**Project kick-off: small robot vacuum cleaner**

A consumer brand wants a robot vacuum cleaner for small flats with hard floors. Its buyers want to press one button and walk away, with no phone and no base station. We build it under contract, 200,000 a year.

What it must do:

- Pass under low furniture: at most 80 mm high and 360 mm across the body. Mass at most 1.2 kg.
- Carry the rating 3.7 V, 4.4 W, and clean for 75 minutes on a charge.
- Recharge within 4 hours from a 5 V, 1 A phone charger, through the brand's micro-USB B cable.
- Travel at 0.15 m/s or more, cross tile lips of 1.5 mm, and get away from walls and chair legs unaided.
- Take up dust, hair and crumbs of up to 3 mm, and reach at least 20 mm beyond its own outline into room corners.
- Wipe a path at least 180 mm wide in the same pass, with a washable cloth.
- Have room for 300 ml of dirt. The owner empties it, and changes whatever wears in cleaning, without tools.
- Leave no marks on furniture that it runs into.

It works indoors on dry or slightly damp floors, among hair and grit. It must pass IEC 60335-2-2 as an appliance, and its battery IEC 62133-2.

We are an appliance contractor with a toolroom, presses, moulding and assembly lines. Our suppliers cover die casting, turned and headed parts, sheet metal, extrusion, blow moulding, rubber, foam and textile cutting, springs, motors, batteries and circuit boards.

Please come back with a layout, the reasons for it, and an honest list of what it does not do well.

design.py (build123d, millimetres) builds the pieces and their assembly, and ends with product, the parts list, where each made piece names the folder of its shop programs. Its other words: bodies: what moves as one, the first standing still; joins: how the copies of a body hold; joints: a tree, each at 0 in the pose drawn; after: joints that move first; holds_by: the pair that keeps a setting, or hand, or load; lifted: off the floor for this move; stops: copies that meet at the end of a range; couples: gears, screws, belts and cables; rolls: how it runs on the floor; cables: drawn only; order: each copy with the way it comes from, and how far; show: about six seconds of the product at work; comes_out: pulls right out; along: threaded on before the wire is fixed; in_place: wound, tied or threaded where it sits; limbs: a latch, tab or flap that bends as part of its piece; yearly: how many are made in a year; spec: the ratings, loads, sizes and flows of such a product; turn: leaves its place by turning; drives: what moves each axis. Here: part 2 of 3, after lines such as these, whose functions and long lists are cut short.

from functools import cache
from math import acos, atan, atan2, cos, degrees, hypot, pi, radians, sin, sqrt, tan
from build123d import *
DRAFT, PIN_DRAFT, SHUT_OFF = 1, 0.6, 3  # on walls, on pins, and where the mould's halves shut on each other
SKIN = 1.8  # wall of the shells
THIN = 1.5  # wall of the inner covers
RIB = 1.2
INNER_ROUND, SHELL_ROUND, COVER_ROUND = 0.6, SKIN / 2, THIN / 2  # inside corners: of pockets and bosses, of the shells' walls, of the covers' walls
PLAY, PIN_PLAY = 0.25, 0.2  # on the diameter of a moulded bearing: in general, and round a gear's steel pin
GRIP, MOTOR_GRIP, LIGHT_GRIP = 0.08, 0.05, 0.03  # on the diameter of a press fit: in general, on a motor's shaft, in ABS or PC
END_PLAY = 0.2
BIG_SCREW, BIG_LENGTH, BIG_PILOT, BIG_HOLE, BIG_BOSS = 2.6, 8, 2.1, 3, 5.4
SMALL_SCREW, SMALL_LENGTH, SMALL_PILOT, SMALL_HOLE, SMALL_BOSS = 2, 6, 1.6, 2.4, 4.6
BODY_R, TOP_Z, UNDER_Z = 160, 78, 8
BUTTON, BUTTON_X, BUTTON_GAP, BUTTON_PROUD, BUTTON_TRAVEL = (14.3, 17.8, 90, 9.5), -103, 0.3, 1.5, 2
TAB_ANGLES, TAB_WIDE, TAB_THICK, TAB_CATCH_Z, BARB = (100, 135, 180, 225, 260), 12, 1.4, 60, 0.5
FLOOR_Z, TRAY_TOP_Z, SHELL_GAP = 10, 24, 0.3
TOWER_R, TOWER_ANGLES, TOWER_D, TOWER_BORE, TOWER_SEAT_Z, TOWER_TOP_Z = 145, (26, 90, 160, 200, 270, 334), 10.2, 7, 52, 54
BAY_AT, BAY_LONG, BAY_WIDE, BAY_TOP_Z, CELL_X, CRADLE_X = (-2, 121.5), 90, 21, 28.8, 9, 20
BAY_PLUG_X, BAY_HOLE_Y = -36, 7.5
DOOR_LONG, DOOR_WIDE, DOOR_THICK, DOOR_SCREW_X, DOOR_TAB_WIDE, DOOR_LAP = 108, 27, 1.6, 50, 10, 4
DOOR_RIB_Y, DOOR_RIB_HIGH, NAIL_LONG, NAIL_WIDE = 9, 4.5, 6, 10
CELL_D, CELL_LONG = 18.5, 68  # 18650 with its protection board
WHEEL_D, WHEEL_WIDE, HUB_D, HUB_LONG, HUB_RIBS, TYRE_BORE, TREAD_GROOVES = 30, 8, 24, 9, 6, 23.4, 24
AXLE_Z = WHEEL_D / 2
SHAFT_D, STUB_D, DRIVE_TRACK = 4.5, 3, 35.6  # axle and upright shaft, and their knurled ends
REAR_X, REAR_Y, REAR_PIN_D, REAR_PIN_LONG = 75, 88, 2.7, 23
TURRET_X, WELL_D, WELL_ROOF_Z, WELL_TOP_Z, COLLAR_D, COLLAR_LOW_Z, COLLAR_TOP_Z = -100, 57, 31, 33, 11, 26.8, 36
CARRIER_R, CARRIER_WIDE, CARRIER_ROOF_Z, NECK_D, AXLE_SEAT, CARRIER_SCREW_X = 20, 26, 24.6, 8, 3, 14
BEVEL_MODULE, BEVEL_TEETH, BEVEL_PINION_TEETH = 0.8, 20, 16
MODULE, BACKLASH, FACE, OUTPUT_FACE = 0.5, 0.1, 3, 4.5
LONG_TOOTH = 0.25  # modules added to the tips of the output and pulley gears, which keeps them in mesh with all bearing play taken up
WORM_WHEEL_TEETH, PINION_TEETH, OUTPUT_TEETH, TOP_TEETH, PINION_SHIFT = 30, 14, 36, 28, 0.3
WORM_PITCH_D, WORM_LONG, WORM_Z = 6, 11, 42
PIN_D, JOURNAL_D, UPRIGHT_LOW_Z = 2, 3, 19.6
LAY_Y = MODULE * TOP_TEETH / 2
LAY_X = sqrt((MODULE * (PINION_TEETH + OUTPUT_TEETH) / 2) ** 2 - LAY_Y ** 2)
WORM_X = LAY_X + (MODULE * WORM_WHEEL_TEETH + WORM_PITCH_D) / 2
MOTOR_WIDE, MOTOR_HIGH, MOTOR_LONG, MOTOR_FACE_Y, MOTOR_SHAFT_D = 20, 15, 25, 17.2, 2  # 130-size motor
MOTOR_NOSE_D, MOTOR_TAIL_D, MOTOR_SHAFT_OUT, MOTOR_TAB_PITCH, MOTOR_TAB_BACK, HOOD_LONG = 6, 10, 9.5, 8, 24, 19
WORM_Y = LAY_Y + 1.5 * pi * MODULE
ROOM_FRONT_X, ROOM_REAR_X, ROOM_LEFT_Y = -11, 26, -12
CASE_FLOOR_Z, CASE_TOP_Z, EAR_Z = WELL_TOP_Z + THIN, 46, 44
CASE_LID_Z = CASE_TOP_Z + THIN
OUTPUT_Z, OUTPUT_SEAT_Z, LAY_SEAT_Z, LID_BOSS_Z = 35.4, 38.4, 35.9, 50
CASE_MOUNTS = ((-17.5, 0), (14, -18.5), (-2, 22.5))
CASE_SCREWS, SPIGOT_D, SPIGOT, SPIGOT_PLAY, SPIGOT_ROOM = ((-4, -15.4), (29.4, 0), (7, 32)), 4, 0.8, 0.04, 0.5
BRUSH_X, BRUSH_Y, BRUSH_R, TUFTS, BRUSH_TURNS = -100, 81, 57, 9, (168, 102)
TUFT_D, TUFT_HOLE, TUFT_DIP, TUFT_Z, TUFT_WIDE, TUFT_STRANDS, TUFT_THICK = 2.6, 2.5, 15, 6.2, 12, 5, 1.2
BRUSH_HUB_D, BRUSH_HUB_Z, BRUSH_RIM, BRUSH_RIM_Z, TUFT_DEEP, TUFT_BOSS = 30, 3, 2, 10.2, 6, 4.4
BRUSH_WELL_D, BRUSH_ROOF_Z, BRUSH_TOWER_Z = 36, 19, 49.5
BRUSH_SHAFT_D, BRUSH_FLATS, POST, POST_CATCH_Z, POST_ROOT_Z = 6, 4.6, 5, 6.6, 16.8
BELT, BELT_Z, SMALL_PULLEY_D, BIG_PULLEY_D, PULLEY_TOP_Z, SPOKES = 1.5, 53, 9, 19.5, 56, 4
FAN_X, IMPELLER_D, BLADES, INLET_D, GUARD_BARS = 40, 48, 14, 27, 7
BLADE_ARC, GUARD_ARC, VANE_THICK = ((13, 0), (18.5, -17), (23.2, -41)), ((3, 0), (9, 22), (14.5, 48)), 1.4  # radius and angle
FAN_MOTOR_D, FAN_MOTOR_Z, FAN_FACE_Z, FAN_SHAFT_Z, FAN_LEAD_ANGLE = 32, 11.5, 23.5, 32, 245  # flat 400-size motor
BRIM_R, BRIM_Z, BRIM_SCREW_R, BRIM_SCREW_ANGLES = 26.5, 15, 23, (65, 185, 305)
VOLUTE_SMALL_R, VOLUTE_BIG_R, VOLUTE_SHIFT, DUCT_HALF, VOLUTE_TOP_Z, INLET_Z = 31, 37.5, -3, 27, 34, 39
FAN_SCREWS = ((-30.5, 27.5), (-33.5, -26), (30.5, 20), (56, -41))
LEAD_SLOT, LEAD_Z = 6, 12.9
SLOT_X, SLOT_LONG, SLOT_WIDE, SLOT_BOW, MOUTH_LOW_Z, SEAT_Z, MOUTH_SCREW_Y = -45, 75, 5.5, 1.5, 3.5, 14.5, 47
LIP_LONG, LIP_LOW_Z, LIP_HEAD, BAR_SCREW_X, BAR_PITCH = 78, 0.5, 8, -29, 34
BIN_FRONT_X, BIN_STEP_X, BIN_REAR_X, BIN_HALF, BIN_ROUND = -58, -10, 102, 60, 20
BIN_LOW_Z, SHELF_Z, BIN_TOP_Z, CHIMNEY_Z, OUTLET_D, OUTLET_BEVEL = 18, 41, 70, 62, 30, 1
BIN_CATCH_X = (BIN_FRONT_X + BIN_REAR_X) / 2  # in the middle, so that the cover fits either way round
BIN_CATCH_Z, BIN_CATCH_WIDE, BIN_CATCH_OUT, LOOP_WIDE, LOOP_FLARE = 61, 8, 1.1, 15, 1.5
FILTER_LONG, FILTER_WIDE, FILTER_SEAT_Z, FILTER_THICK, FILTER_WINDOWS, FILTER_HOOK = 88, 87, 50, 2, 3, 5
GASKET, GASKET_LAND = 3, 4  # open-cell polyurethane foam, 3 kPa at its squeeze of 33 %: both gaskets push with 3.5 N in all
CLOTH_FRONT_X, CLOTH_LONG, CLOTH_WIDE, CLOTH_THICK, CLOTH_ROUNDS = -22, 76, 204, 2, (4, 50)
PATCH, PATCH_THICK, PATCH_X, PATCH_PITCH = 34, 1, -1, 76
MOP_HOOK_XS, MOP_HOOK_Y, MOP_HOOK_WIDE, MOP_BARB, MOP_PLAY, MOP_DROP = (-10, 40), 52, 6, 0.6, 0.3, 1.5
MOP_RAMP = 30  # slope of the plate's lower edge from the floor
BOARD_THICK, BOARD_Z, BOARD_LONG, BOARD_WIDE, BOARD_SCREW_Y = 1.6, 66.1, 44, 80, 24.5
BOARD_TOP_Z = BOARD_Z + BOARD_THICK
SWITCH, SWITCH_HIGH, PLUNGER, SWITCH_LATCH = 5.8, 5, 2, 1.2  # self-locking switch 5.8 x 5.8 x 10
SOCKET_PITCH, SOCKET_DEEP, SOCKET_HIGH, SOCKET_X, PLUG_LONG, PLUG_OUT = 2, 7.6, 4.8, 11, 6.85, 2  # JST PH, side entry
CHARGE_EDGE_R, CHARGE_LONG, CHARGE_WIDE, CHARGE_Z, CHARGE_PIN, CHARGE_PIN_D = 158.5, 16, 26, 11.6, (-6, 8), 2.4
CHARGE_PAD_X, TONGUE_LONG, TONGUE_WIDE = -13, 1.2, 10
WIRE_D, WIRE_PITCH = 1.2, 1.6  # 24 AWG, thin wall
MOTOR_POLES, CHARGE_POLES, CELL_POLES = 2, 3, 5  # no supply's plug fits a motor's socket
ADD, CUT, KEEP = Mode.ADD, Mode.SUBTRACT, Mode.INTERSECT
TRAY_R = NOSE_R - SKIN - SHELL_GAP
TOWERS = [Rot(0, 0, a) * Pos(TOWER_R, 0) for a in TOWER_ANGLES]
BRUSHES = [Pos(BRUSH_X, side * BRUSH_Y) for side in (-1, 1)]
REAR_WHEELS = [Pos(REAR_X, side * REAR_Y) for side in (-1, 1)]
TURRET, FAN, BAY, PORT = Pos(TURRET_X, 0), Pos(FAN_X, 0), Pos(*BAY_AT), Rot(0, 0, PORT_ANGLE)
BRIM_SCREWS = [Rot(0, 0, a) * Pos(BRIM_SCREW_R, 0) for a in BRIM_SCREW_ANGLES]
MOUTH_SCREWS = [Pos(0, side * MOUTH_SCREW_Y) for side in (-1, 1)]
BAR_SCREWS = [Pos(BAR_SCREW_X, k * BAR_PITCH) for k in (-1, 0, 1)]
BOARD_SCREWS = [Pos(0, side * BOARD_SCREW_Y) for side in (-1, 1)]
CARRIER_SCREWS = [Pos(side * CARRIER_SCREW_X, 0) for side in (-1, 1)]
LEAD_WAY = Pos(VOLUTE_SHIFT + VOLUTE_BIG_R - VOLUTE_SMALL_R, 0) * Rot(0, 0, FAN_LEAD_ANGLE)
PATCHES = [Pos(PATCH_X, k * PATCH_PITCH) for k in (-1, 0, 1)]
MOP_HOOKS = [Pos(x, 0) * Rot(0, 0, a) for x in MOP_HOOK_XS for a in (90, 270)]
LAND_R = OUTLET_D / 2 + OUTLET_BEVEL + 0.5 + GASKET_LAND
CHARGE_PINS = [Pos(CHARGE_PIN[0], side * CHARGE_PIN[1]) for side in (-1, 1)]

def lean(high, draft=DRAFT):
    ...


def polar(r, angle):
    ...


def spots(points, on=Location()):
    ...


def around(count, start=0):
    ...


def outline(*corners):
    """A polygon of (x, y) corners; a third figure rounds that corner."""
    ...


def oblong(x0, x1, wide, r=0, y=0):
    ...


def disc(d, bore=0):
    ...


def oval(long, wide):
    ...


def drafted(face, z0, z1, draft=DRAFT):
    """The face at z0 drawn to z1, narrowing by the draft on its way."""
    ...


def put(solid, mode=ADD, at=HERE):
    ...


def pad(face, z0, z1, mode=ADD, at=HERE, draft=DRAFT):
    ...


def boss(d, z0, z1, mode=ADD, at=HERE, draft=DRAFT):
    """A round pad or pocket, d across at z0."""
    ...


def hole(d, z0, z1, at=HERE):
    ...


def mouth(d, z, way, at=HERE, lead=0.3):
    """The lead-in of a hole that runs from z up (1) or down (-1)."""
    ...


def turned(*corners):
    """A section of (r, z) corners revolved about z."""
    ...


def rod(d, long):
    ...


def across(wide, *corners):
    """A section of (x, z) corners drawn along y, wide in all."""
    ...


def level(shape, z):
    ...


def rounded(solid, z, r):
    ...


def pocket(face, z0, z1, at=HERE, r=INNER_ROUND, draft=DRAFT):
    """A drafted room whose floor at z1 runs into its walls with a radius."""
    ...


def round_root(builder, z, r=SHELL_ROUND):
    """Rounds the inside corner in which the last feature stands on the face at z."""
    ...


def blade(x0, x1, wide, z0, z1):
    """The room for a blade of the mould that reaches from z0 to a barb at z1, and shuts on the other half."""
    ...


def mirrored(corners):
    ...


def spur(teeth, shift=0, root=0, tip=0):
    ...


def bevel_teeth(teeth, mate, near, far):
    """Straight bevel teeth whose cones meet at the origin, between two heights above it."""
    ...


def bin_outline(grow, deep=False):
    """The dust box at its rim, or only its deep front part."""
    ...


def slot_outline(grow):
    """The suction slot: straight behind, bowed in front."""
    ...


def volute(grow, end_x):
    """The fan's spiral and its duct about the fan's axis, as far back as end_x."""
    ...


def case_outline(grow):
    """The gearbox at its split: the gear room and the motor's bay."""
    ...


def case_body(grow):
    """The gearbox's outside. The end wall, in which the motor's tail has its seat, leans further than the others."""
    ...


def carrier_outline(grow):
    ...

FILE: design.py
def make_battery_door():
    top_z, front = UNDER_Z + DOOR_THICK, -DOOR_LONG / 2
    tip = front - 0.2 - DOOR_LAP
    with BuildPart() as door:
        pad(oblong(front, DOOR_LONG / 2, DOOR_WIDE, 1), UNDER_Z, top_z, draft=0)
        put(across(DOOR_TAB_WIDE, (front, top_z), (front + 1.6, top_z), (front + 1.5, FLOOR_Z + 1.6), (tip, FLOOR_Z + 1.6), (tip, FLOOR_Z + 0.4),
                   (front, FLOOR_Z + 0.05)))
        # Two ribs beside the cell keep the door from bowing out of its slot
        for side in (-1, 1):
            pad(oblong(CELL_X - CELL_LONG / 2 - 2, BAY_LONG / 2 - 2, RIB, y=side * DOOR_RIB_Y), top_z, top_z + DOOR_RIB_HIGH)
        hole(SMALL_HOLE, UNDER_Z, top_z, [Pos(DOOR_SCREW_X, 0)])
    return door.part


MOUTH_FLANGE = SLOT_WIDE / 2 + GASKET_LAND + 0.5


def make_suction_mouth():
    with BuildPart() as nozzle:
        pad(oblong(-MOUTH_FLANGE, MOUTH_FLANGE, 2 * MOUTH_SCREW_Y + 8, 4), SEAT_Z, SEAT_Z + THIN, draft=0)
        pad(slot_outline(THIN + 0.1), SEAT_Z, MOUTH_LOW_Z)
        pad(slot_outline(0), SEAT_Z + THIN, MOUTH_LOW_Z, CUT)
        hole(SMALL_HOLE, SEAT_Z, SEAT_Z + THIN, MOUTH_SCREWS)
    return nozzle.part


LIP_SECTION = [(0, LIP_LOW_Z), (0.9, LIP_LOW_Z), (THIN, FLOOR_Z), (LIP_HEAD, FLOOR_Z), (LIP_HEAD, FLOOR_Z + THIN), (0, FLOOR_Z + THIN)]


def make_scraper_lip():
    with BuildPart() as lip:
        extrude(Plane.XZ * outline(*LIP_SECTION), LIP_LONG / 2, both=True)
    return lip.part


def make_clamp_bar():
    front = SLOT_X + MOUTH_FLANGE + 0.2
    with BuildPart() as bar:
        pad(oblong(front, BAR_SCREW_X + 4.5, LIP_LONG + 6, 3), SEAT_Z, SEAT_Z + THIN, draft=0)
        # The rib squeezes the lip's head by a sixth
        pad(oblong(front + 0.5, front + 1.9, LIP_LONG), SEAT_Z, FLOOR_Z + THIN - 0.25)
        hole(SMALL_HOLE, SEAT_Z, SEAT_Z + THIN, BAR_SCREWS)
    return bar.part


def make_mouth_gasket():
    with BuildPart() as gasket:
        pad(slot_outline(GASKET_LAND), 0, GASKET, draft=0)
        pad(slot_outline(0), 0, GASKET, CUT, draft=0)
    return gasket.part


def make_patch():
    """Either half of a hook-and-loop fastener."""
    with BuildPart() as patch:
        pad(oblong(-PATCH / 2, PATCH / 2, PATCH, 1), 0, PATCH_THICK, draft=0)
    return patch.part


def mop_outline(grow):
    front, rear, half = CLOTH_FRONT_X - grow, CLOTH_FRONT_X + CLOTH_LONG + grow, CLOTH_WIDE / 2 + grow
    front_r, rear_r = (r + grow for r in CLOTH_ROUNDS)
    return outline((front, -half, front_r), (rear, -half, rear_r), (rear, half, rear_r), (front, half, front_r))


def make_mop_cloth():
    with BuildPart() as cloth:
        pad(mop_outline(0), 0, CLOTH_THICK, draft=0)
    return cloth.part


PATCH_SEAT_Z, MOP_CATCH_Z = CLOTH_THICK + 2 * PATCH_THICK, FLOOR_Z + MOP_DROP
MOP_TOP_Z = PATCH_SEAT_Z + THIN
MOP_RISE = UNDER_Z - MOP_TOP_Z


def mop_hook_blade(top_z):
    return blade(MOP_HOOK_Y - 2, MOP_HOOK_Y + 2.5, MOP_HOOK_WIDE - 1, CLOTH_THICK, top_z)


def mop_hook_window(top_z):
    """The room under a hook's barb, which is open through the plate."""
    return mop_hook_blade(top_z) & drafted(oblong(MOP_HOOK_Y - 0.2, MOP_HOOK_Y + 3, MOP_HOOK_WIDE), CLOTH_THICK, top_z, PIN_DRAFT)


def make_mop_plate():
    plate_z, tip_z, barb_y = CLOTH_THICK + THIN, MOP_CATCH_Z + 2.6, MOP_HOOK_Y + MOP_PLAY + MOP_BARB
    seat = lambda grow: oblong(-PATCH / 2 - grow, PATCH / 2 + grow, PATCH + 2 * grow, 1 + grow)
    with BuildPart() as plate:
        # A tray that backs the whole cloth; a ramp runs round its lower edge, so that it rides up a step in the floor with the cloth off
        pad(mop_outline(0), plate_z, MOP_TOP_Z)
        pad(mop_outline(0), plate_z, CLOTH_THICK, draft=90 - MOP_RAMP)
        pocket(mop_outline(-THIN), MOP_TOP_Z, plate_z, r=THIN)
        # The fasteners lie in three recesses
        pad(seat(0.3 + THIN), plate_z, MOP_TOP_Z, at=PATCHES)
        pad(seat(0.3), CLOTH_THICK, PATCH_SEAT_Z, CUT, PATCHES)
        # Four hooks slide in the shell's windows, and carry the plate when the robot is lifted
        pad(oblong(MOP_HOOK_Y - 1.3, MOP_HOOK_Y, MOP_HOOK_WIDE), plate_z, tip_z, at=MOP_HOOKS, draft=PIN_DRAFT)
        put(mop_hook_window(MOP_CATCH_Z), CUT, MOP_HOOKS)
        barb = across(MOP_HOOK_WIDE, (MOP_HOOK_Y - 0.5, MOP_CATCH_Z), (barb_y, MOP_CATCH_Z), (barb_y, MOP_CATCH_Z + 0.6), (MOP_HOOK_Y - 0.3, tip_z),
                      (MOP_HOOK_Y - 0.5, tip_z))
        put(barb & mop_hook_blade(tip_z), at=MOP_HOOKS)
    return plate.part


# Gearbox, about the turret's axis. Its steel pins run greased in the moulded holes, at 250 rpm at most

LAYSHAFT, IDLER = Pos(LAY_X, LAY_Y), Pos(LAY_X, -LAY_Y)
TOP_GEAR_Z, TOP_GEAR_END_Z = CASE_LID_Z + END_PLAY, BELT_Z + BELT / 2 + 1.1
WHEEL_LOW_Z, WHEEL_HUB_Z = LAY_SEAT_Z + END_PLAY, WORM_Z + FACE / 2 + 0.4
OUTPUT_WEB_Z, TOP_HUB_Z, IDLER_LOW_Z = OUTPUT_SEAT_Z + END_PLAY, LID_BOSS_Z + END_PLAY, 44
DOME_D, DOME_TOP_Z = COLLAR_D + 2.5, COLLAR_TOP_Z + 1.4
MOTOR_TOP_Z = WORM_Z + MOTOR_HIGH / 2


def motor_room(grow, r=0.5):
    return oblong(WORM_X - MOTOR_WIDE / 2 - 0.35 - grow, WORM_X + MOTOR_WIDE / 2 + 0.35 + grow, MOTOR_LONG + 0.7 + 2 * grow, r + grow,
                  MOTOR_FACE_Y + MOTOR_LONG / 2)


def make_gearbox_case():
    with BuildPart() as case:
        put(case_body(0))
        for x, y in CASE_MOUNTS:
            pad(oblong(hypot(x, y) - 8, hypot(x, y) + 3.5, 7, 3), EAR_Z, CASE_TOP_Z, at=[Rot(0, 0, degrees(atan2(y, x)))], draft=0)
        boss(SMALL_BOSS + 0.6, CASE_TOP_Z, CASE_TOP_Z - 7, at=spots(CASE_SCREWS))
        # Gear room, motor bay, and the slots that seat the motor's two bearing bosses
        right_y = MOTOR_FACE_Y - THIN
        room = outline((ROOM_FRONT_X, ROOM_LEFT_Y, 7.5), (ROOM_REAR_X, ROOM_LEFT_Y, 4.5), (ROOM_REAR_X, right_y, 1), (ROOM_FRONT_X, right_y, 7.5))
        pocket(room, CASE_TOP_Z, CASE_FLOOR_Z)
        bay = drafted(motor_room(0, 0), CASE_TOP_Z, CASE_FLOOR_Z)
        put(bay.fillet(COVER_ROUND, ShapeList(level(bay, CASE_FLOOR_Z)).filter_by(Axis.Y)), CUT)
        for d, y in ((MOTOR_NOSE_D, MOTOR_FACE_Y - 1), (MOTOR_TAIL_D, MOTOR_FACE_Y + MOTOR_LONG + 1)):
            seat = [(d / 2 + 0.6, CASE_TOP_Z), (d / 2 + 0.02, WORM_Z + 2), (d / 2 + 0.02, WORM_Z - d / 2, d / 2 - 0.2)]
            put(across(4, *mirrored(seat)), CUT, [Pos(WORM_X, y)])
        # A dome sits on the well's collar and bears the upright shaft; a boss bears the layshaft
        boss(DOME_D, CASE_FLOOR_Z, DOME_TOP_Z)
        round_root(case, CASE_FLOOR_Z, INNER_ROUND)
        boss(SHAFT_D + 3, DOME_TOP_Z, OUTPUT_SEAT_Z)
        boss(COLLAR_D + 0.1, WELL_TOP_Z, COLLAR_TOP_Z + 0.1, CUT, draft=PIN_DRAFT)
        mouth(COLLAR_D + 0.1, WELL_TOP_Z, 1)
        hole(SHAFT_D + PIN_PLAY, COLLAR_TOP_Z, OUTPUT_SEAT_Z)
        mouth(SHAFT_D + PIN_PLAY, OUTPUT_SEAT_Z, -1)
        boss(PIN_D + 3, CASE_FLOOR_Z, LAY_SEAT_Z, at=[LAYSHAFT])
        hole(PIN_D + PIN_PLAY, WELL_TOP_Z, LAY_SEAT_Z, [LAYSHAFT])
        mouth(PIN_D + PIN_PLAY, LAY_SEAT_Z, -1, [LAYSHAFT])
        # Screw holes; two of the spigots round them locate the lid
        hole(BIG_HOLE, EAR_Z, CASE_TOP_Z, spots(CASE_MOUNTS))
        boss(SPIGOT_D, CASE_TOP_Z, CASE_TOP_Z + SPIGOT, at=spots(CASE_SCREWS))
        hole(SMALL_PILOT, CASE_TOP_Z - 7, CASE_TOP_Z + SPIGOT, spots(CASE_SCREWS))
        mouth(SMALL_PILOT, CASE_TOP_Z + SPIGOT, -1, spots(CASE_SCREWS))
    return case.part


def make_gearbox_lid():
    screw_places, upright_z = spots(CASE_SCREWS), CASE_LID_Z + THIN
    with BuildPart() as lid:
        pad(case_outline(0), CASE_TOP_Z, CASE_LID_Z, draft=0)
        boss(SPIGOT_D + 2.6, CASE_TOP_Z, CASE_LID_Z + SPIGOT, at=screw_places, draft=0)
        # The hood holds the motor down, and leaves its end cap, with the terminals and their lead, in the open
        pad(motor_room(THIN - 0.1), CASE_LID_Z, MOTOR_TOP_Z + THIN)
        pad(motor_room(0), CASE_TOP_Z, MOTOR_TOP_Z, CUT)
        pad(oblong(0, 2 * WORM_X, 2 * MOTOR_LONG, y=MOTOR_FACE_Y + HOOD_LONG + MOTOR_LONG), MOTOR_TOP_Z + 2, CASE_TOP_Z, CUT, draft=SHUT_OFF)
        # The bosses of layshaft and idler pin reach up into the pulley gears, close under the belts' pull
        boss(JOURNAL_D + 3.2, CASE_LID_Z, LID_BOSS_Z, at=[LAYSHAFT])
        boss(JOURNAL_D + 3.2, CASE_TOP_Z, WHEEL_HUB_Z + END_PLAY, at=[LAYSHAFT])
        hole(JOURNAL_D + PIN_PLAY, WHEEL_HUB_Z, LID_BOSS_Z, [LAYSHAFT])
        mouth(JOURNAL_D + PIN_PLAY, WHEEL_HUB_Z + END_PLAY, 1, [LAYSHAFT], 0.5)
        boss(PIN_D + 3, CASE_LID_Z, LID_BOSS_Z, at=[IDLER])
        boss(PIN_D + 3, CASE_TOP_Z, IDLER_LOW_Z - RIB, at=[IDLER])
        hole(PIN_D - GRIP, IDLER_LOW_Z, LID_BOSS_Z, [IDLER])
        mouth(PIN_D - GRIP, LID_BOSS_Z, -1, [IDLER])
        boss(STUB_D + 3.2, CASE_LID_Z, upright_z)
        hole(STUB_D + PIN_PLAY, CASE_TOP_Z, upright_z)
        mouth(STUB_D + PIN_PLAY, CASE_TOP_Z, 1, lead=0.5)
        # A round seat on one spigot locates the lid, a slot on the farthest clocks it, and the third has room all round
        close, wide = SPIGOT_D + SPIGOT_PLAY, SPIGOT_D + SPIGOT_ROOM
        pilot, free, far = screw_places
        for d, place in ((close, pilot), (wide, free)):
            hole(d, CASE_TOP_Z, CASE_TOP_Z + SPIGOT, [place])
            mouth(d, CASE_TOP_Z, 1, [place])
        span = far.position - pilot.position
        slot = [far * Rot(0, 0, degrees(atan2(span.Y, span.X)))]
        pad(oval(wide, close), CASE_TOP_Z, CASE_TOP_Z + SPIGOT, CUT, slot, draft=0)
        pad(oval(wide + 0.6, close + 0.6), CASE_TOP_Z, CASE_TOP_Z + 0.4, CUT, slot, draft=45)
        hole(SMALL_HOLE, CASE_TOP_Z, CASE_LID_Z + SPIGOT, screw_places)
    return lid.part


def make_worm():
    """Single start, right hand; a thread's crest lies on +x at mid length."""
    lead, pitch_r, slope = pi * MODULE, WORM_PITCH_D / 2, tan(radians(20))
    root_r, tip_r, gap = pitch_r - 1.25 * MODULE, pitch_r + MODULE, lead / 4 + BACKLASH / 4
    with BuildPart() as worm:
        put(turned((0, -WORM_LONG / 2), (tip_r - 1.3, -WORM_LONG / 2), (tip_r, 1.3 - WORM_LONG / 2), (tip_r, WORM_LONG / 2 - 1.3),
                   (tip_r - 1.3, WORM_LONG / 2), (0, WORM_LONG / 2)))
        corners = ((root_r, -1), (tip_r + 0.1, -1), (tip_r + 0.1, 1), (root_r, 1))
        section = Plane.XZ * outline(*[(r, side * (gap + (r - pitch_r) * slope)) for r, side in corners])
        groove = Solid.sweep(section, Edge.make_helix(lead, lead, pitch_r), is_frenet=True)
        for turn in range(-4, 5):
            put(groove, CUT, [Pos(0, 0, (turn - 0.5) * lead)])
        # The motor's shaft stops on the step of the bore
        hole(MOTOR_SHAFT_D - MOTOR_GRIP, -WORM_LONG / 2, WORM_Y - MOTOR_FACE_Y + MOTOR_SHAFT_OUT)
        hole(RIB, -WORM_LONG / 2, WORM_LONG / 2)
        mouth(MOTOR_SHAFT_D - MOTOR_GRIP, -WORM_LONG / 2, 1)
    return worm.part


def make_worm_wheel():
    with BuildPart() as wheel:
        pad(spur(WORM_WHEEL_TEETH), WORM_Z - FACE / 2, WORM_Z + FACE / 2, draft=0)
        pad(spur(PINION_TEETH, PINION_SHIFT, root=LONG_TOOTH), WORM_Z - FACE / 2, WHEEL_LOW_Z, draft=0)
        boss(JOURNAL_D + 3, WORM_Z + FACE / 2, WHEEL_HUB_Z)
        hole(PIN_D - GRIP, WHEEL_LOW_Z, WHEEL_HUB_Z)
        mouth(PIN_D - GRIP, WHEEL_HUB_Z, -1)
    return wheel.part


def make_output_gear():
    with BuildPart() as gear:
        pad(spur(OUTPUT_TEETH, -PINION_SHIFT, tip=LONG_TOOTH), OUTPUT_Z, OUTPUT_Z + OUTPUT_FACE, draft=0)
        boss(DOME_D + 0.6, OUTPUT_Z, OUTPUT_WEB_Z, CUT)
        boss(STUB_D + 3.6, OUTPUT_Z + OUTPUT_FACE, CASE_TOP_Z - END_PLAY)
        hole(STUB_D - GRIP, OUTPUT_WEB_Z, CASE_TOP_Z)
        mouth(STUB_D - GRIP, OUTPUT_WEB_Z, 1)
    return gear.part


def belt_groove(d, flange_r):
    """The flank, root and flank of a pulley's groove, from below."""
    return [(flange_r, BELT_Z - BELT / 2 - 0.25), (d / 2, BELT_Z - BELT / 2 - 0.05), (d / 2, BELT_Z + BELT / 2 + 0.05), (flange_r, BELT_Z + BELT / 2 + 0.25)]


def pulley_gear(bore):
    flange_r, teeth_top_z = SMALL_PULLEY_D / 2 + BELT + 0.2, TOP_GEAR_Z + FACE
    with BuildPart() as gear:
        pad(spur(TOP_TEETH, root=LONG_TOOTH, tip=LONG_TOOTH), TOP_GEAR_Z, teeth_top_z, draft=0)
        put(turned((0, teeth_top_z), (flange_r, teeth_top_z), *belt_groove(SMALL_PULLEY_D, flange_r), (flange_r, TOP_GEAR_END_Z), (0, TOP_GEAR_END_Z)))
        boss(SMALL_PULLEY_D, TOP_GEAR_Z, TOP_HUB_Z, CUT)
        put(turned((2.3, TOP_GEAR_END_Z), (3.5, TOP_GEAR_END_Z), (3.4, TOP_HUB_Z + SKIN), (2.4, TOP_HUB_Z + SKIN)), CUT)
        hole(bore, TOP_HUB_Z, TOP_GEAR_END_Z)
        mouth(bore, TOP_HUB_Z, 1)
    return gear.part


def make_driving_pulley_gear():
    return pulley_gear(PIN_D - GRIP)


def make_idler_pulley_gear():
    return pulley_gear(PIN_D + PIN_PLAY)


# Steel pins from their lower ends, as (diameter, length, knurled). Each gear and wheel is pressed on a knurl up to a shoulder
LAYSHAFT_Z, BEVEL_HUB_Z, AXLE_LONG, AXLE_COLLAR, PINION_NOSE = WELL_TOP_Z + 0.1, CARRIER_ROOF_Z - END_PLAY, 44, 1.5, 1
BEVEL_TOE, BEVEL_BACK, BEVEL_PINION_BACK = UPRIGHT_LOW_Z - AXLE_Z, 9, 9.6  # from the apex
SHOULDER_Y = (DRIVE_TRACK - HUB_LONG) / 2
PINS = {"Layshaft": [(PIN_D, WHEEL_LOW_Z - LAYSHAFT_Z, False), (PIN_D, WHEEL_HUB_Z - WHEEL_LOW_Z, True), (JOURNAL_D, TOP_HUB_Z - WHEEL_HUB_Z, False),
                     (PIN_D, TOP_GEAR_END_Z - TOP_HUB_Z, True)],
        "Upright shaft": [(STUB_D, BEVEL_HUB_Z - UPRIGHT_LOW_Z, True), (SHAFT_D, OUTPUT_WEB_Z - BEVEL_HUB_Z, False),
                          (STUB_D, CASE_TOP_Z - END_PLAY - OUTPUT_WEB_Z, True), (STUB_D, 3.7, False)],
        "Axle": [(STUB_D, AXLE_LONG / 2 - SHOULDER_Y, True), (SHAFT_D, SHOULDER_Y + PINION_NOSE - AXLE_COLLAR, False), (SHAFT_D + 2, AXLE_COLLAR, False),
                 (SHAFT_D, BEVEL_PINION_BACK - PINION_NOSE, True), (SHAFT_D, SHOULDER_Y - BEVEL_PINION_BACK, False), (STUB_D, AXLE_LONG / 2 - SHOULDER_Y, True)],
        "Rear wheel pin": [(REAR_PIN_D, REAR_PIN_LONG, False)],
        "Idler pin": [(PIN_D, LID_BOSS_Z - IDLER_LOW_Z, True), (PIN_D, TOP_GEAR_END_Z + END_PLAY - LID_BOSS_Z, False), (2 * PIN_D, 0.8, False)]}
PIN_CHAMFER = 0.3


def pin_section(steps):
    """The half section of a stepped pin, with a chamfer at each end."""
    r, z = steps[0][0] / 2, 0
    corners = [(0, 0), (r - PIN_CHAMFER, 0), (r, PIN_CHAMFER)]
    for d, long, _ in steps:
        if d / 2 != r:
            corners += [(r, z), (d / 2, z)]
        r, z = d / 2, round(z + long, 3)
    return [*corners, (r, z - PIN_CHAMFER), (r - PIN_CHAMFER, z), (0, z)]


def steel_pin(name):
    with BuildPart() as pin:
        revolve(Plane.XZ * outline(*pin_section(PINS[name])), Axis.Z)
    return pin.part


def make_layshaft():
    return steel_pin("Layshaft")


def make_upright_shaft():
    return steel_pin("Upright shaft")


def make_axle():
    return steel_pin("Axle")


def make_rear_wheel_pin():
    return steel_pin("Rear wheel pin")


def make_idler_pin():
    return steel_pin("Idler pin")


# Turret and wheels

COVER_PLATE_Z, COVER_LOW_Z, SUMP_HALF, NECK_TOP_Z = AXLE_Z - 2.6, 5.6, 8.2, COLLAR_TOP_Z - END_PLAY


def axle_seat():
    return Pos(0, 0, AXLE_Z) * Rot(90, 0, 0) * rod(SHAFT_D + PIN_PLAY, 2 * CARRIER_WIDE)

def make_turret_carrier():
    """Both wheels are fast on one axle, so the turret holds its heading over the floor until a tyre skids, at about 50 N mm.
    Its greased thrust rim drags with only 12 N mm: on open floor, where the wheels push with 0.7 N, the body swings in behind it
    like a trailer, and is straight again within half a metre. Blocked, the wheels push with 2.2 N, a tyre skids and the turret swivels."""
    roof_top_z = CARRIER_ROOF_Z + SKIN
    neck_r = lambda z: NECK_D / 2 - lean(z - COLLAR_LOW_Z, PIN_DRAFT)
    with BuildPart() as carrier:
        # The walls rise to the well's roof as the thrust rim, which stays flat up to a push of 2.7 N
        pad(carrier_outline(0), AXLE_Z, WELL_ROOF_Z)
        pocket(carrier_outline(-SKIN), AXLE_Z, CARRIER_ROOF_Z)
        pocket(carrier_outline(-SKIN), WELL_ROOF_Z, roof_top_z)
        # Neck that runs in the well's collar and steadies the upright shaft
        put(turned((0, roof_top_z), (neck_r(roof_top_z), roof_top_z), (neck_r(NECK_TOP_Z - 0.4), NECK_TOP_Z - 0.4), (neck_r(NECK_TOP_Z) - 0.4, NECK_TOP_Z),
                   (0, NECK_TOP_Z)))
        bore = SHAFT_D + PIN_PLAY + 2 * lean(NECK_TOP_Z - CARRIER_ROOF_Z, PIN_DRAFT)
        boss(bore, NECK_TOP_Z, CARRIER_ROOF_Z, CUT, draft=PIN_DRAFT)
        mouth(bore, NECK_TOP_Z, -1)
        # Screw bosses, and the axle's two seats
        boss(SMALL_BOSS + 0.2, CARRIER_ROOF_Z, AXLE_Z - SPIGOT, at=CARRIER_SCREWS)
        boss(SMALL_PILOT, AXLE_Z - SPIGOT, AXLE_Z + 4.5, CUT, CARRIER_SCREWS, PIN_DRAFT)
        boss(SMALL_HOLE, roof_top_z, AXLE_Z + 4.5, CUT, CARRIER_SCREWS)
        mouth(SMALL_PILOT, AXLE_Z - SPIGOT, 1, CARRIER_SCREWS)
        seat = oblong(CARRIER_WIDE / 2 - AXLE_SEAT - 0.1, CARRIER_WIDE / 2 - 1, SHAFT_D + 3)
        pad(seat, CARRIER_ROOF_Z, AXLE_Z, at=around(2, 90), draft=PIN_DRAFT)
        put(axle_seat(), CUT)
    return carrier.part


def make_turret_cover():
    with BuildPart() as cover:
        pad(carrier_outline(0), COVER_PLATE_Z, AXLE_Z, draft=0)
        put(rounded(drafted(oblong(-SUMP_HALF - 1.6, SUMP_HALF + 1.6, CARRIER_WIDE - 0.2, 2), COVER_PLATE_Z, COVER_LOW_Z), COVER_LOW_Z, 1.5))
        pocket(oblong(-SUMP_HALF, SUMP_HALF, CARRIER_WIDE - 2 * SKIN, 1), AXLE_Z, COVER_LOW_Z + THIN, r=COVER_ROUND)
        hole(SMALL_BOSS + 0.1, AXLE_Z - SPIGOT, AXLE_Z, CARRIER_SCREWS)
        hole(SMALL_HOLE, COVER_PLATE_Z, AXLE_Z, CARRIER_SCREWS)
        put(axle_seat(), CUT)
    return cover.part


def make_bevel_gear():
    tip_r, hub_r, hub_h = BEVEL_MODULE * BEVEL_TEETH / 2 + 0.5, STUB_D / 2 + SKIN, BEVEL_HUB_Z - AXLE_Z
    with BuildPart() as gear:
        put(bevel_teeth(BEVEL_TEETH, BEVEL_PINION_TEETH, BEVEL_TOE, BEVEL_BACK))
        boss(2 * tip_r, BEVEL_BACK, 4, KEEP)
        put(turned((hub_r, BEVEL_BACK), (hub_r + 2.6, BEVEL_BACK), (hub_r + 1.2, BEVEL_BACK - 2.4), (hub_r + 0.1, BEVEL_BACK - 2.4)), CUT)
        boss(2 * hub_r, BEVEL_BACK, hub_h)
        hole(STUB_D - GRIP, 4, hub_h)
        mouth(STUB_D - GRIP, hub_h, -1)
    return gear.part


def make_bevel_pinion():
    toe = 5.8
    with BuildPart() as pinion:
        put(bevel_teeth(BEVEL_PINION_TEETH, BEVEL_TEETH, toe, BEVEL_PINION_BACK))
        boss(BEVEL_MODULE * BEVEL_PINION_TEETH + 1.3, BEVEL_PINION_BACK, toe - 1, KEEP)
        boss(SHAFT_D + 2.8, toe, PINION_NOSE)
        hole(SHAFT_D - GRIP, PINION_NOSE, BEVEL_PINION_BACK)
        mouth(SHAFT_D - GRIP, PINION_NOSE, 1)
    return pinion.part


BEAD = 0.7  # the hub's ridge, which keeps the tyre on


def make_wheel_hub():
    rim_r, half, boss_r = HUB_D / 2, WHEEL_WIDE / 2, STUB_D / 2 + 1.7
    upper = [(0, HUB_LONG / 2), (boss_r - 0.1, HUB_LONG / 2), (boss_r, 0.8), (rim_r - 1.6, 0.8), (rim_r - 1.5, half), (rim_r - 0.3, half),
             (rim_r, half - 0.3), (rim_r, 1), (rim_r + BEAD, 0.7)]
    with BuildPart() as hub:
        put(turned(*upper, *[(r, -z) for r, z in reversed(upper)]))
        for side in (-1, 1):
            pad(oblong(boss_r - 0.5, rim_r - 1, 1), side * 0.8, side * (half - 0.6), at=around(HUB_RIBS), draft=0)
        hole(STUB_D - GRIP, -HUB_LONG / 2, HUB_LONG / 2)
        mouth(STUB_D - GRIP, HUB_LONG / 2, -1)
        mouth(STUB_D - GRIP, -HUB_LONG / 2, 1)
    return hub.part


def make_tyre():
    rim_r, half = TYRE_BORE / 2, WHEEL_WIDE / 2
    upper = [(rim_r + BEAD, 0.7), (rim_r, 1), (rim_r, half), (WHEEL_D / 2, half, 1.5)]
    with BuildPart() as tyre:
        put(turned(*upper, *[(c[0], -c[1], *c[2:]) for c in reversed(upper)]))
        for side in (-1, 1):
            pad(oblong(WHEEL_D / 2 - 0.6, WHEEL_D / 2 + 1, 1.2), side * half, side * 0.7, CUT, around(TREAD_GROOVES), draft=0)
    return tyre.part


# Side brushes

SHAFT_HOLE_Z, SHAFT_FLATS_Z, SHAFT_TOP_Z = BRUSH_TOWER_Z - 4, BRUSH_TOWER_Z + END_PLAY, PULLEY_TOP_Z - THIN


def make_brush_shaft():
    radius = lambda z: BRUSH_SHAFT_D / 2 + lean(BRUSH_TOWER_Z - z, 0.6)
    flange_z, tip_z = BRUSH_ROOF_Z - END_PLAY, POST_CATCH_Z - 2.6
    with BuildPart() as shaft:
        put(turned((0, POST_ROOT_Z), (POST / 2 + 1, POST_ROOT_Z), (POST, POST_ROOT_Z + 0.15), (POST, flange_z - 0.1), (radius(flange_z), flange_z),
                   (radius(SHAFT_TOP_Z), SHAFT_TOP_Z), (0, SHAFT_TOP_Z)))
        # Two flats take the pulley's torque, so that its screw carries none
        for side in (-1, 1):
            pad(oblong(-POST, POST, 3, y=side * (BRUSH_FLATS / 2 + 1.5)), SHAFT_FLATS_Z, SHAFT_TOP_Z, CUT, draft=0)
        # Split square post whose barbs click under the brush
        put(across(POST, *mirrored([(POST / 2, POST_ROOT_Z), (POST / 2, POST_CATCH_Z + 0.25), (POST / 2 + 0.45, POST_CATCH_Z - 0.3),
                                    (POST / 2 + 0.45, POST_CATCH_Z - 0.8), (POST / 2 - 0.4, tip_z)])))
        put(across(POST + 1, *mirrored([(0.9, tip_z), (0.9, POST_ROOT_Z - 0.3, 0.8)])), CUT)
        # Cored from both sides between the journals
        for side in (-1, 1):
            put(Rot(side * 90, 0, 0) * drafted(oblong(-1.7, 1.7, 23, 1.2, side * (BRUSH_ROOF_Z + 13)), BRUSH_SHAFT_D / 2 + 0.5, 0.8, 2), CUT)
        boss(SMALL_PILOT, SHAFT_TOP_Z, SHAFT_HOLE_Z, CUT, draft=PIN_DRAFT)
    return shaft.part


def make_brush_pulley():
    flange_r, rim_r, hub_r, low_z = BIG_PULLEY_D / 2 + BELT + 0.5, BIG_PULLEY_D / 2 - THIN, BRUSH_SHAFT_D / 2 + 1.7, BELT_Z - 2.2
    with BuildPart() as pulley:
        put(turned((rim_r, low_z), (flange_r, low_z), *belt_groove(BIG_PULLEY_D, flange_r), (flange_r, BELT_Z + 2.2), (rim_r + 0.1, BELT_Z + 2.2)))
        boss(2 * hub_r, SHAFT_FLATS_Z, PULLEY_TOP_Z)
        pad(oblong(hub_r - 0.6, rim_r + 0.5, 1.8), low_z, low_z + 3, at=around(SPOKES), draft=0)
        flats = drafted(oblong(-POST, POST, BRUSH_FLATS + 0.1), SHAFT_FLATS_Z, SHAFT_TOP_Z, PIN_DRAFT)
        put(drafted(disc(BRUSH_SHAFT_D + 0.1), SHAFT_FLATS_Z, SHAFT_TOP_Z, PIN_DRAFT) & flats, CUT)
        hole(SMALL_HOLE, SHAFT_TOP_Z, PULLEY_TOP_Z)
    return pulley.part


TUFT_HOLES = [turn * Pos(BRUSH_HUB_D / 2, 0, TUFT_Z) * Rot(0, TUFT_DIP - 90, 0) for turn in around(TUFTS)]


@cache
def brush_hub_moulding():
    rim_r, socket_r, top_z = BRUSH_HUB_D / 2, POST / 2 + 2.5, POST_ROOT_Z - 0.1
    with BuildPart() as hub:
        put(turned((socket_r - 0.6, BRUSH_HUB_Z), (rim_r, BRUSH_HUB_Z, 1.2), (rim_r + 0.1, BRUSH_RIM_Z), (rim_r - BRUSH_RIM, BRUSH_RIM_Z),
                   (rim_r - BRUSH_RIM - 0.1, BRUSH_HUB_Z + 2), (socket_r + 1.1, BRUSH_HUB_Z + 2), (socket_r, POST_CATCH_Z + 2),
                   (socket_r - 0.15, top_z), (0, top_z), (0, POST_CATCH_Z), (socket_r - 0.8, POST_CATCH_Z)))
        # A boss behind the rim for each tuft's blind hole
        pad(oblong(rim_r - TUFT_DEEP - THIN, rim_r - 1, TUFT_BOSS, 1), BRUSH_HUB_Z + 1, BRUSH_RIM_Z, at=around(TUFTS))
        pad(oblong(-POST / 2 - 0.18, POST / 2 + 0.18, POST + 0.36), top_z, POST_CATCH_Z, CUT, draft=0.6)
        pad(oblong(-POST / 2 - 0.6, POST / 2 + 0.6, POST + 1.2), top_z, top_z - 0.6, CUT, draft=45)
    return hub.part


def make_brush_hub():
    with BuildPart() as hub:
        add(brush_hub_moulding())
        hole(TUFT_HOLE, -1, TUFT_DEEP, TUFT_HOLES)
    return hub.part


# Fan, about its axis

def vane(arc):
    with BuildSketch() as sketch:
        with BuildLine():
            ThreePointArc(*[polar(*p) for p in arc])
        trace(line_width=VANE_THICK)
    return sketch.face()


def make_motor_cover():
    motor_r, crown_z = FAN_MOTOR_D / 2 + 0.2, FAN_FACE_Z + THIN
    with BuildPart() as cover:
        put(turned((3.35, FAN_FACE_Z), (motor_r, FAN_FACE_Z, COVER_ROUND), (motor_r + 0.8, BRIM_Z), (BRIM_R, BRIM_Z), (BRIM_R, BRIM_Z + THIN),
                   (motor_r + 0.7 + THIN, BRIM_Z + THIN, 1), (motor_r + THIN, crown_z, COVER_ROUND + THIN), (3.35, crown_z)))
        hole(SMALL_HOLE, BRIM_Z, BRIM_Z + THIN, BRIM_SCREWS)
    return cover.part


DISC_Z, GUARD_Z, BLADE_GAP = FAN_FACE_Z + 2.5, INLET_Z - THIN, 1
INLET_CONE = [(LAND_R - 1.5, GUARD_Z), (LAND_R + 5.5, VOLUTE_TOP_Z)]


def make_impeller():
    cone_r = INLET_CONE[-1][0]
    with BuildPart() as impeller:
        # Blades that curve back from the way of turning; their tops follow the cover
        pad(vane(BLADE_ARC), DISC_Z + 0.5, GUARD_Z - BLADE_GAP, at=around(BLADES))
        put(turned(*[(r - 0.2, z - BLADE_GAP) for r, z in INLET_CONE], (cone_r, GUARD_Z)), CUT)
        boss(IMPELLER_D, DISC_Z, DISC_Z + RIB, draft=0)
        # The motor's shaft stops on the floor of the hub's bore
        boss(MOTOR_SHAFT_D + 3.2, DISC_Z + RIB, FAN_SHAFT_Z + RIB)
        hole(MOTOR_SHAFT_D - MOTOR_GRIP, DISC_Z, FAN_SHAFT_Z)
        mouth(MOTOR_SHAFT_D - MOTOR_GRIP, DISC_Z, 1)
    return impeller.part


def make_fan_cover():
    top_z = VOLUTE_TOP_Z + THIN
    with BuildPart() as cover:
        pad(volute(THIN, TRAY_R - FAN_X - 0.6), VOLUTE_TOP_Z, top_z, draft=0)
        for x, y in FAN_SCREWS:
            towards = degrees(atan2(y, x)) if x < VOLUTE_BIG_R else -85
            pad(oblong(-9, 3.5, 7, 3), VOLUTE_TOP_Z, top_z, at=[Pos(x, y) * Rot(0, 0, towards)], draft=0)
        # Raised inlet with its guard of curved bars
        put(turned((0, top_z), (LAND_R + 6.5, top_z), (LAND_R + 0.2, INLET_Z), (0, INLET_Z)))
        put(turned((0, GUARD_Z), *INLET_CONE, (0, VOLUTE_TOP_Z)), CUT)
        pad(disc(INLET_D, 8), GUARD_Z, INLET_Z, CUT, draft=0)
        pad(vane(GUARD_ARC), GUARD_Z, INLET_Z, at=around(GUARD_BARS), draft=0)
        hole(BIG_HOLE, VOLUTE_TOP_Z, top_z, spots(FAN_SCREWS))
        # A blade shuts the lead's slot in the spiral, and pinches the lead at the floor, far under the impeller
        pad(oblong(VOLUTE_BIG_R - 0.4, VOLUTE_BIG_R + THIN - 0.2, LEAD_SLOT - 0.5), VOLUTE_TOP_Z, LEAD_Z + WIRE_D / 2, at=[LEAD_WAY], draft=PIN_DRAFT)
    return cover.part


def make_fan_gasket():
    with BuildPart() as gasket:
        pad(disc(2 * LAND_R, 2 * (LAND_R - GASKET_LAND)), 0, GASKET, draft=0)
    return gasket.part


# Dust box

def filter_outline(grow):
    return oblong(-FILTER_LONG / 2 - grow, FILTER_LONG / 2 + grow, FILTER_WIDE + 2 * grow, 10 + grow)


BIN_CATCHES = [Pos(BIN_CATCH_X, 0) * Rot(0, 0, a) for a in (90, 270)]
LOOP_KNEE_Z, LOOP_TIP_Z = BIN_CATCH_Z - 1.4, BIN_CATCH_Z - 4.6
LOOP_INSIDE = [(BIN_HALF + 0.2, BIN_TOP_Z), (BIN_HALF + 0.32, LOOP_KNEE_Z), (BIN_HALF + 0.32 + LOOP_FLARE, LOOP_TIP_Z)]
HOOK_Y = (FILTER_WIDE - 6) / FILTER_WINDOWS / 2 + 1  # the outer edge of the filter frame's middle bars
HOOK_BARB = [(OUTLET_D / 2 - 0.7, SHELF_Z + OUTLET_BEVEL + 0.55), (OUTLET_D / 2 + BARB, SHELF_Z + OUTLET_BEVEL - BARB - 0.15)]


def rim_strip(wide, low_z):
    """A drafted strip down the outside of the dust box, which bounds a catch or a loop."""
    return blade(BIN_HALF - 1, BIN_HALF + 6, wide, BIN_TOP_Z, low_z)


def loop_window():
    return blade(BIN_HALF - 0.5, BIN_HALF + 3.2, BIN_CATCH_WIDE + 0.6, BIN_TOP_Z + THIN, BIN_CATCH_Z)


def make_dust_box():
    catch_y = BIN_HALF + BIN_CATCH_OUT
    with BuildPart() as box:
        pad(bin_outline(0), BIN_TOP_Z, SHELF_Z)
        pad(bin_outline(0, deep=True), BIN_TOP_Z, BIN_LOW_Z)
        # Two catches whose ramps start flush at the rim
        catch = across(2 * BIN_CATCH_WIDE, (BIN_HALF - 1, BIN_TOP_Z), (BIN_HALF, BIN_TOP_Z), (catch_y, BIN_CATCH_Z + 1), (catch_y, BIN_CATCH_Z),
                       (BIN_HALF - 1, BIN_CATCH_Z))
        put(catch & rim_strip(BIN_CATCH_WIDE, BIN_CATCH_Z), at=BIN_CATCHES)
        pad(bin_outline(-THIN), BIN_TOP_Z, SHELF_Z + THIN, CUT)
        pocket(bin_outline(-THIN, deep=True), BIN_TOP_Z, BIN_LOW_Z + THIN)
        # The chimney keeps dirt from falling back; clean air leaves through the filter's seat
        pad(slot_outline(THIN), BIN_LOW_Z + THIN, CHIMNEY_Z, at=[Pos(SLOT_X, 0)], draft=PIN_DRAFT)
        pad(slot_outline(0), BIN_LOW_Z, CHIMNEY_Z, CUT, [Pos(SLOT_X, 0)], PIN_DRAFT)
        pad(filter_outline(THIN + 0.1), SHELF_Z + THIN, FILTER_SEAT_Z, at=[FAN])
        pocket(filter_outline(0), FILTER_SEAT_Z, SHELF_Z + THIN, [FAN])
        hole(OUTLET_D, SHELF_Z, SHELF_Z + THIN, [FAN])
        mouth(OUTLET_D, SHELF_Z, 1, [FAN], OUTLET_BEVEL)
    return box.part


def make_dust_box_cover():
    top_z, lip_z = BIN_TOP_Z + THIN, BIN_TOP_Z - 4
    with BuildPart() as cover:
        pad(bin_outline(0), BIN_TOP_Z, top_z, draft=0)
        # The tapered lip finds the box's rim
        pad(bin_outline(-THIN - 0.1), BIN_TOP_Z, lip_z, draft=10)
        pad(bin_outline(-2 * THIN - 0.2), lip_z, BIN_TOP_Z, CUT)
        # Two loops snap over the box's catches; their flared tips lead them on, and a thumb lifts them off there
        pad(oblong(BIN_HALF - 1, LOOP_INSIDE[0][0] + THIN, LOOP_WIDE), BIN_TOP_Z, top_z, at=BIN_CATCHES, draft=0)
        loop = across(2 * LOOP_WIDE, *LOOP_INSIDE, *[(y + THIN, z) for y, z in reversed(LOOP_INSIDE)])
        put(loop & rim_strip(LOOP_WIDE, LOOP_TIP_Z), at=BIN_CATCHES)
        put(loop_window(), CUT, BIN_CATCHES)
    return cover.part


def make_filter_frame():
    window = (FILTER_LONG - 6) / FILTER_WINDOWS, (FILTER_WIDE - 6) / FILTER_WINDOWS
    barb_y, barb_z = HOOK_BARB[-1]
    with BuildPart() as frame:
        pad(filter_outline(THIN + 1), FILTER_SEAT_Z, FILTER_SEAT_Z + THIN, draft=0)
        pad(oblong(-FILTER_LONG / 2 - 10, 0, 14, 3), FILTER_SEAT_Z, FILTER_SEAT_Z + THIN, draft=0)
        pad(filter_outline(-PLAY / 2), FILTER_SEAT_Z, FILTER_SEAT_Z - 5)
        pad(filter_outline(-PLAY / 2 - RIB), FILTER_SEAT_Z - 5, FILTER_SEAT_Z, CUT)
        with BuildSketch(Plane.XY.offset(FILTER_SEAT_Z)):
            with GridLocations(*window, FILTER_WINDOWS, FILTER_WINDOWS):
                RectangleRounded(window[0] - 2, window[1] - 2, 5)
        extrude(amount=THIN, mode=CUT)
        # Two hooks click under the edge of the box's outlet; about 5 N at the tab pulls them out
        pad(oblong(HOOK_Y - 1.3, HOOK_Y, FILTER_HOOK), FILTER_SEAT_Z, barb_z - THIN, at=around(2, 90), draft=PIN_DRAFT)
        put(across(FILTER_HOOK - 1, *HOOK_BARB, (barb_y, barb_z - 0.3), (HOOK_BARB[0][0], barb_z - THIN)), at=around(2, 90))
    return frame.part


def make_filter():
    with BuildPart() as sheet:
        pad(filter_outline(THIN + 0.5), 0, FILTER_THICK, draft=0)
    return sheet.part


# Boards

def make_main_board():
    with BuildPart() as board:
        pad(oblong(-BOARD_LONG / 2, BOARD_LONG / 2, BOARD_WIDE, 2), 0, BOARD_THICK, draft=0)
        hole(BIG_HOLE, 0, BOARD_THICK, BOARD_SCREWS)
    return board.part


def make_charge_board():
    with BuildPart() as board:
        # The tongue brings the micro-USB B socket's mouth within 0.6 of the outside, so that a plug seats
        edge = [(-CHARGE_LONG, CHARGE_WIDE / 2, 1), (-TONGUE_LONG, CHARGE_WIDE / 2, 1), (-TONGUE_LONG, TONGUE_WIDE / 2 + TONGUE_LONG), (0, TONGUE_WIDE / 2)]
        pad(outline(*edge, *[(c[0], -c[1], *c[2:]) for c in reversed(edge)]), 0, BOARD_THICK, draft=0)
        hole(CHARGE_PIN_D, 0, BOARD_THICK, CHARGE_PINS)
    return board.part


# Bought parts

def tapping_screw(d, long):
    head_r, head_high = 0.95 * d, 0.83 * d
    with BuildPart() as screw:
        put(turned((0, -long), (0.1 * d, -long), (d / 2, 0.8 * d - long), (d / 2, 0), (head_r, 0), (head_r, 0.58 * head_high), (0.65 * d, head_high),
                   (0, head_high)))
        pad(oblong(-0.5 * d, 0.5 * d, 0.2 * d), head_high, 0.4 * head_high, CUT, around(4)[:2], draft=0)
    return screw.part


def make_big_screw():
    return tapping_screw(BIG_SCREW, BIG_LENGTH)


def make_small_screw():
    return tapping_screw(SMALL_SCREW, SMALL_LENGTH)


def make_drive_motor():
    """130 size: front face on z = 0, flats toward y, and two solder tabs on its end cap."""
    with BuildPart() as motor:
        boss(MOTOR_WIDE, -MOTOR_LONG, 0, draft=0)
        pad(oblong(-MOTOR_WIDE, MOTOR_WIDE, MOTOR_HIGH), -MOTOR_LONG, 0, KEEP, draft=0)
        boss(MOTOR_NOSE_D, 0, 1.6, draft=0)
        boss(MOTOR_TAIL_D, -MOTOR_LONG, -MOTOR_LONG - 2, draft=0)
        tabs = [Pos(side * MOTOR_TAB_PITCH / 2, MOTOR_HIGH / 2) for side in (-1, 1)]
        pad(oblong(-1, 1, 4), -MOTOR_TAB_BACK, 0.4 - MOTOR_TAB_BACK, at=tabs, draft=0)
        hole(MOTOR_SHAFT_D + 0.06, -MOTOR_LONG, 1.6)
    return motor.part


def motor_shaft(z0, z1):
    with BuildPart() as shaft:
        put(turned((0, z0), (MOTOR_SHAFT_D / 2, z0), (MOTOR_SHAFT_D / 2, z1 - 0.2), (MOTOR_SHAFT_D / 2 - 0.2, z1), (0, z1)))
    return shaft.part


def make_drive_motor_shaft():
    return motor_shaft(0.1 - MOTOR_LONG, MOTOR_SHAFT_OUT)


def make_fan_motor():
    with BuildPart() as motor:
        put(turned((0, FAN_MOTOR_Z - 1), (3.5, FAN_MOTOR_Z - 1), (3.5, FAN_MOTOR_Z), (FAN_MOTOR_D / 2, FAN_MOTOR_Z), (FAN_MOTOR_D / 2, FAN_FACE_Z, 0.8),
                   (3.2, FAN_FACE_Z), (3.2, FAN_FACE_Z + 1.2), (0, FAN_FACE_Z + 1.2)))
        pad(oblong(FAN_MOTOR_D / 2 - 2, FAN_MOTOR_D / 2 + 2.5, 8), FAN_MOTOR_Z, FAN_MOTOR_Z + 2.8, draft=0)
        hole(MOTOR_SHAFT_D + 0.06, FAN_MOTOR_Z, FAN_FACE_Z + 1.2)
    return motor.part


def make_fan_motor_shaft():
    return motor_shaft(FAN_MOTOR_Z + 0.1, FAN_SHAFT_Z)


def make_cell():
    with BuildPart() as cell:
        put(turned((0, -CELL_LONG / 2), (CELL_D / 2, -CELL_LONG / 2, 1), (CELL_D / 2, CELL_LONG / 2, 1), (0, CELL_LONG / 2)))
    return cell.part


BELT_SPAN = hypot(BRUSH_X - TURRET_X - LAY_X, BRUSH_Y - LAY_Y)
BELT_ANGLE = degrees(atan2(BRUSH_Y - LAY_Y, BRUSH_X - TURRET_X - LAY_X))


def make_belt():
    def loop(grow):
        small_r, big_r = SMALL_PULLEY_D / 2 + grow, BIG_PULLEY_D / 2 + grow
        touch = degrees(acos((small_r - big_r) / BELT_SPAN))
        with BuildSketch() as sketch:
            with BuildLine():
                small = CenterArc((0, 0), small_r, touch, 360 - 2 * touch)
                big = CenterArc((BELT_SPAN, 0), big_r, -touch, 2 * touch)
                Line(small @ 1, big @ 0)
                Line(big @ 1, small @ 0)
            make_face()
        return sketch.face()

    with BuildPart() as belt:
        pad(loop(BELT), -BELT / 2, BELT / 2, draft=0)
        pad(loop(0), -BELT / 2, BELT / 2, CUT, draft=0)
    return belt.part


PLUNGER_LOW_Z = SWITCH_HIGH - 2


def make_switch():
    with BuildPart() as switch:
        pad(oblong(-SWITCH / 2, SWITCH / 2, SWITCH), 0, SWITCH_HIGH, draft=0)
        pad(oblong(-PLUNGER / 2 - 0.05, PLUNGER / 2 + 0.05, PLUNGER + 0.1), PLUNGER_LOW_Z - BUTTON_TRAVEL, SWITCH_HIGH, CUT, draft=0)
    return switch.part


def make_switch_plunger():
    with BuildPart() as plunger:
        pad(oblong(-PLUNGER / 2, PLUNGER / 2, PLUNGER), PLUNGER_LOW_Z, TOP_Z + BUTTON_PROUD - SKIN - BOARD_TOP_Z, draft=0)
    return plunger.part


def plug_body(poles, front, grip=0):
    """The JST PH plug's section with its key, from deep in the socket out to front."""
    wide = SOCKET_PITCH * poles + 0.8 + grip
    return drafted(oblong(PLUG_OUT - PLUG_LONG, front, wide), 0.7, SOCKET_HIGH - 0.7, 0) + drafted(oblong(-4, front, 1.6), SOCKET_HIGH - 0.7, SOCKET_HIGH, 0)


def socket(poles):
    """JST PH side-entry header, its mouth on x = 0."""
    with BuildPart() as header:
        pad(oblong(-SOCKET_DEEP, 0, SOCKET_PITCH * poles + 1.9), 0, SOCKET_HIGH, draft=0)
        put(plug_body(poles, 1), CUT)
    return header.part


def plug(poles):
    with BuildPart() as housing:
        put(plug_body(poles, 0, GRIP / 2))
        pad(oblong(0, PLUG_OUT, SOCKET_PITCH * poles + 1.8), 0.3, SOCKET_HIGH, draft=0)
    return housing.part


def make_socket():
    return socket(MOTOR_POLES)


def make_charge_socket():
    return socket(CHARGE_POLES)


def make_cell_socket():
    return socket(CELL_POLES)


def make_bay_socket():
    """The in-line mate of the cell's plug."""
    return socket(CELL_POLES)


def make_plug():
    return plug(MOTOR_POLES)


def make_charge_plug():
    return plug(CHARGE_POLES)


def make_cell_plug():
    return plug(CELL_POLES)


# Places

def up(z):
    return Pos(0, 0, z)


LYING, UPSIDE_DOWN = Rot(90, 0, 0), Rot(180, 0, 0)
LAY_ANGLE = degrees(atan2(LAY_Y, LAY_X))
OUTPUT_TURN = LAY_ANGLE + 180 / OUTPUT_TEETH + (LAY_ANGLE + 180) * PINION_TEETH / OUTPUT_TEETH
APEX = TURRET * up(AXLE_Z)
DRIVE_MOTOR = TURRET * Pos(WORM_X, MOTOR_FACE_Y, WORM_Z) * LYING
WORM = TURRET * Pos(WORM_X, WORM_Y, WORM_Z) * LYING * Rot(0, 0, 180)
WHEELS = [APEX * Pos(0, side * DRIVE_TRACK / 2) * LYING for side in (-1, 1)] + [p * up(AXLE_Z) * LYING for p in REAR_WHEELS]
TURNED_BRUSHES = [p * Rot(0, 0, a) for p, a in zip(BRUSHES, BRUSH_TURNS)]
BELTS = [TURRET * Pos(LAY_X, side * LAY_Y, BELT_Z) * Rot(0, 0, side * BELT_ANGLE) for side in (-1, 1)]
CHARGE_BOARD = PORT * Pos(CHARGE_EDGE_R, 0, CHARGE_Z + BOARD_THICK) * UPSIDE_DOWN
ON_BOARD = Pos(BUTTON_X, 0, BOARD_TOP_Z)
SOCKET_AT = {"drive": (SOCKET_X, 1), "fan": (SOCKET_X, -1), "charge": (-SOCKET_X, -1), "cell": (-SOCKET_X, 1)}
SOCKETS = {name: ON_BOARD * Pos(x, side * BOARD_WIDE / 2) * Rot(0, 0, side * 90) for name, (x, side) in SOCKET_AT.items()}
BAY_SOCKET = BAY * Pos(BAY_PLUG_X, (PLUG_OUT - SOCKET_DEEP) / 2, UNDER_Z + DOOR_THICK) * Rot(0, 0, -90)
BIG_SCREWS = {"gearbox": [p * up(CASE_TOP_Z) for p in spots(CASE_MOUNTS, TURRET)],
              "fan": [p * up(VOLUTE_TOP_Z + THIN) for p in spots(FAN_SCREWS, FAN)],
              "board": [Pos(BUTTON_X, 0, BOARD_Z) * p * UPSIDE_DOWN for p in BOARD_SCREWS],
              "shell": [p * up(TOWER_SEAT_Z) * UPSIDE_DOWN for p in TOWERS]}
SMALL_SCREWS = {"gearbox": [p * up(CASE_LID_Z + SPIGOT) for p in spots(CASE_SCREWS, TURRET)],
                "turret": [TURRET * p * up(COVER_PLATE_Z) * UPSIDE_DOWN for p in CARRIER_SCREWS],
                "mouth": [Pos(SLOT_X, 0, SEAT_Z + THIN) * p for p in MOUTH_SCREWS],
                "bar": [p * up(SEAT_Z + THIN) for p in BAR_SCREWS],
                "brim": [FAN * p * up(BRIM_Z + THIN) for p in BRIM_SCREWS],
                "pulley": [p * up(PULLEY_TOP_Z) for p in BRUSHES],
                "door": [BAY * Pos(DOOR_SCREW_X, 0, UNDER_Z) * UPSIDE_DOWN]}


def copies(name, first, count):
    return [f"{name}-{first + k}" for k in range(count)]


def screws(name, uses):
    """The copies of a screw, by what they fasten."""
    counts = [len(places) for places in uses.values()]
    return {use: copies(name, 1 + sum(counts[:k]), counts[k]) for k, use in enumerate(uses)}


def point(place, x=0, y=0, z=0):
    return [round(v, 3) for v in (place * Pos(x, y, z)).position]


def via(x, y, z, angle=None, pitch=WIRE_PITCH):
    """A point of a lead. Its wires lie side by side at the pitch, across its way or along the angle in plan."""
    return x, y, z, angle, pitch
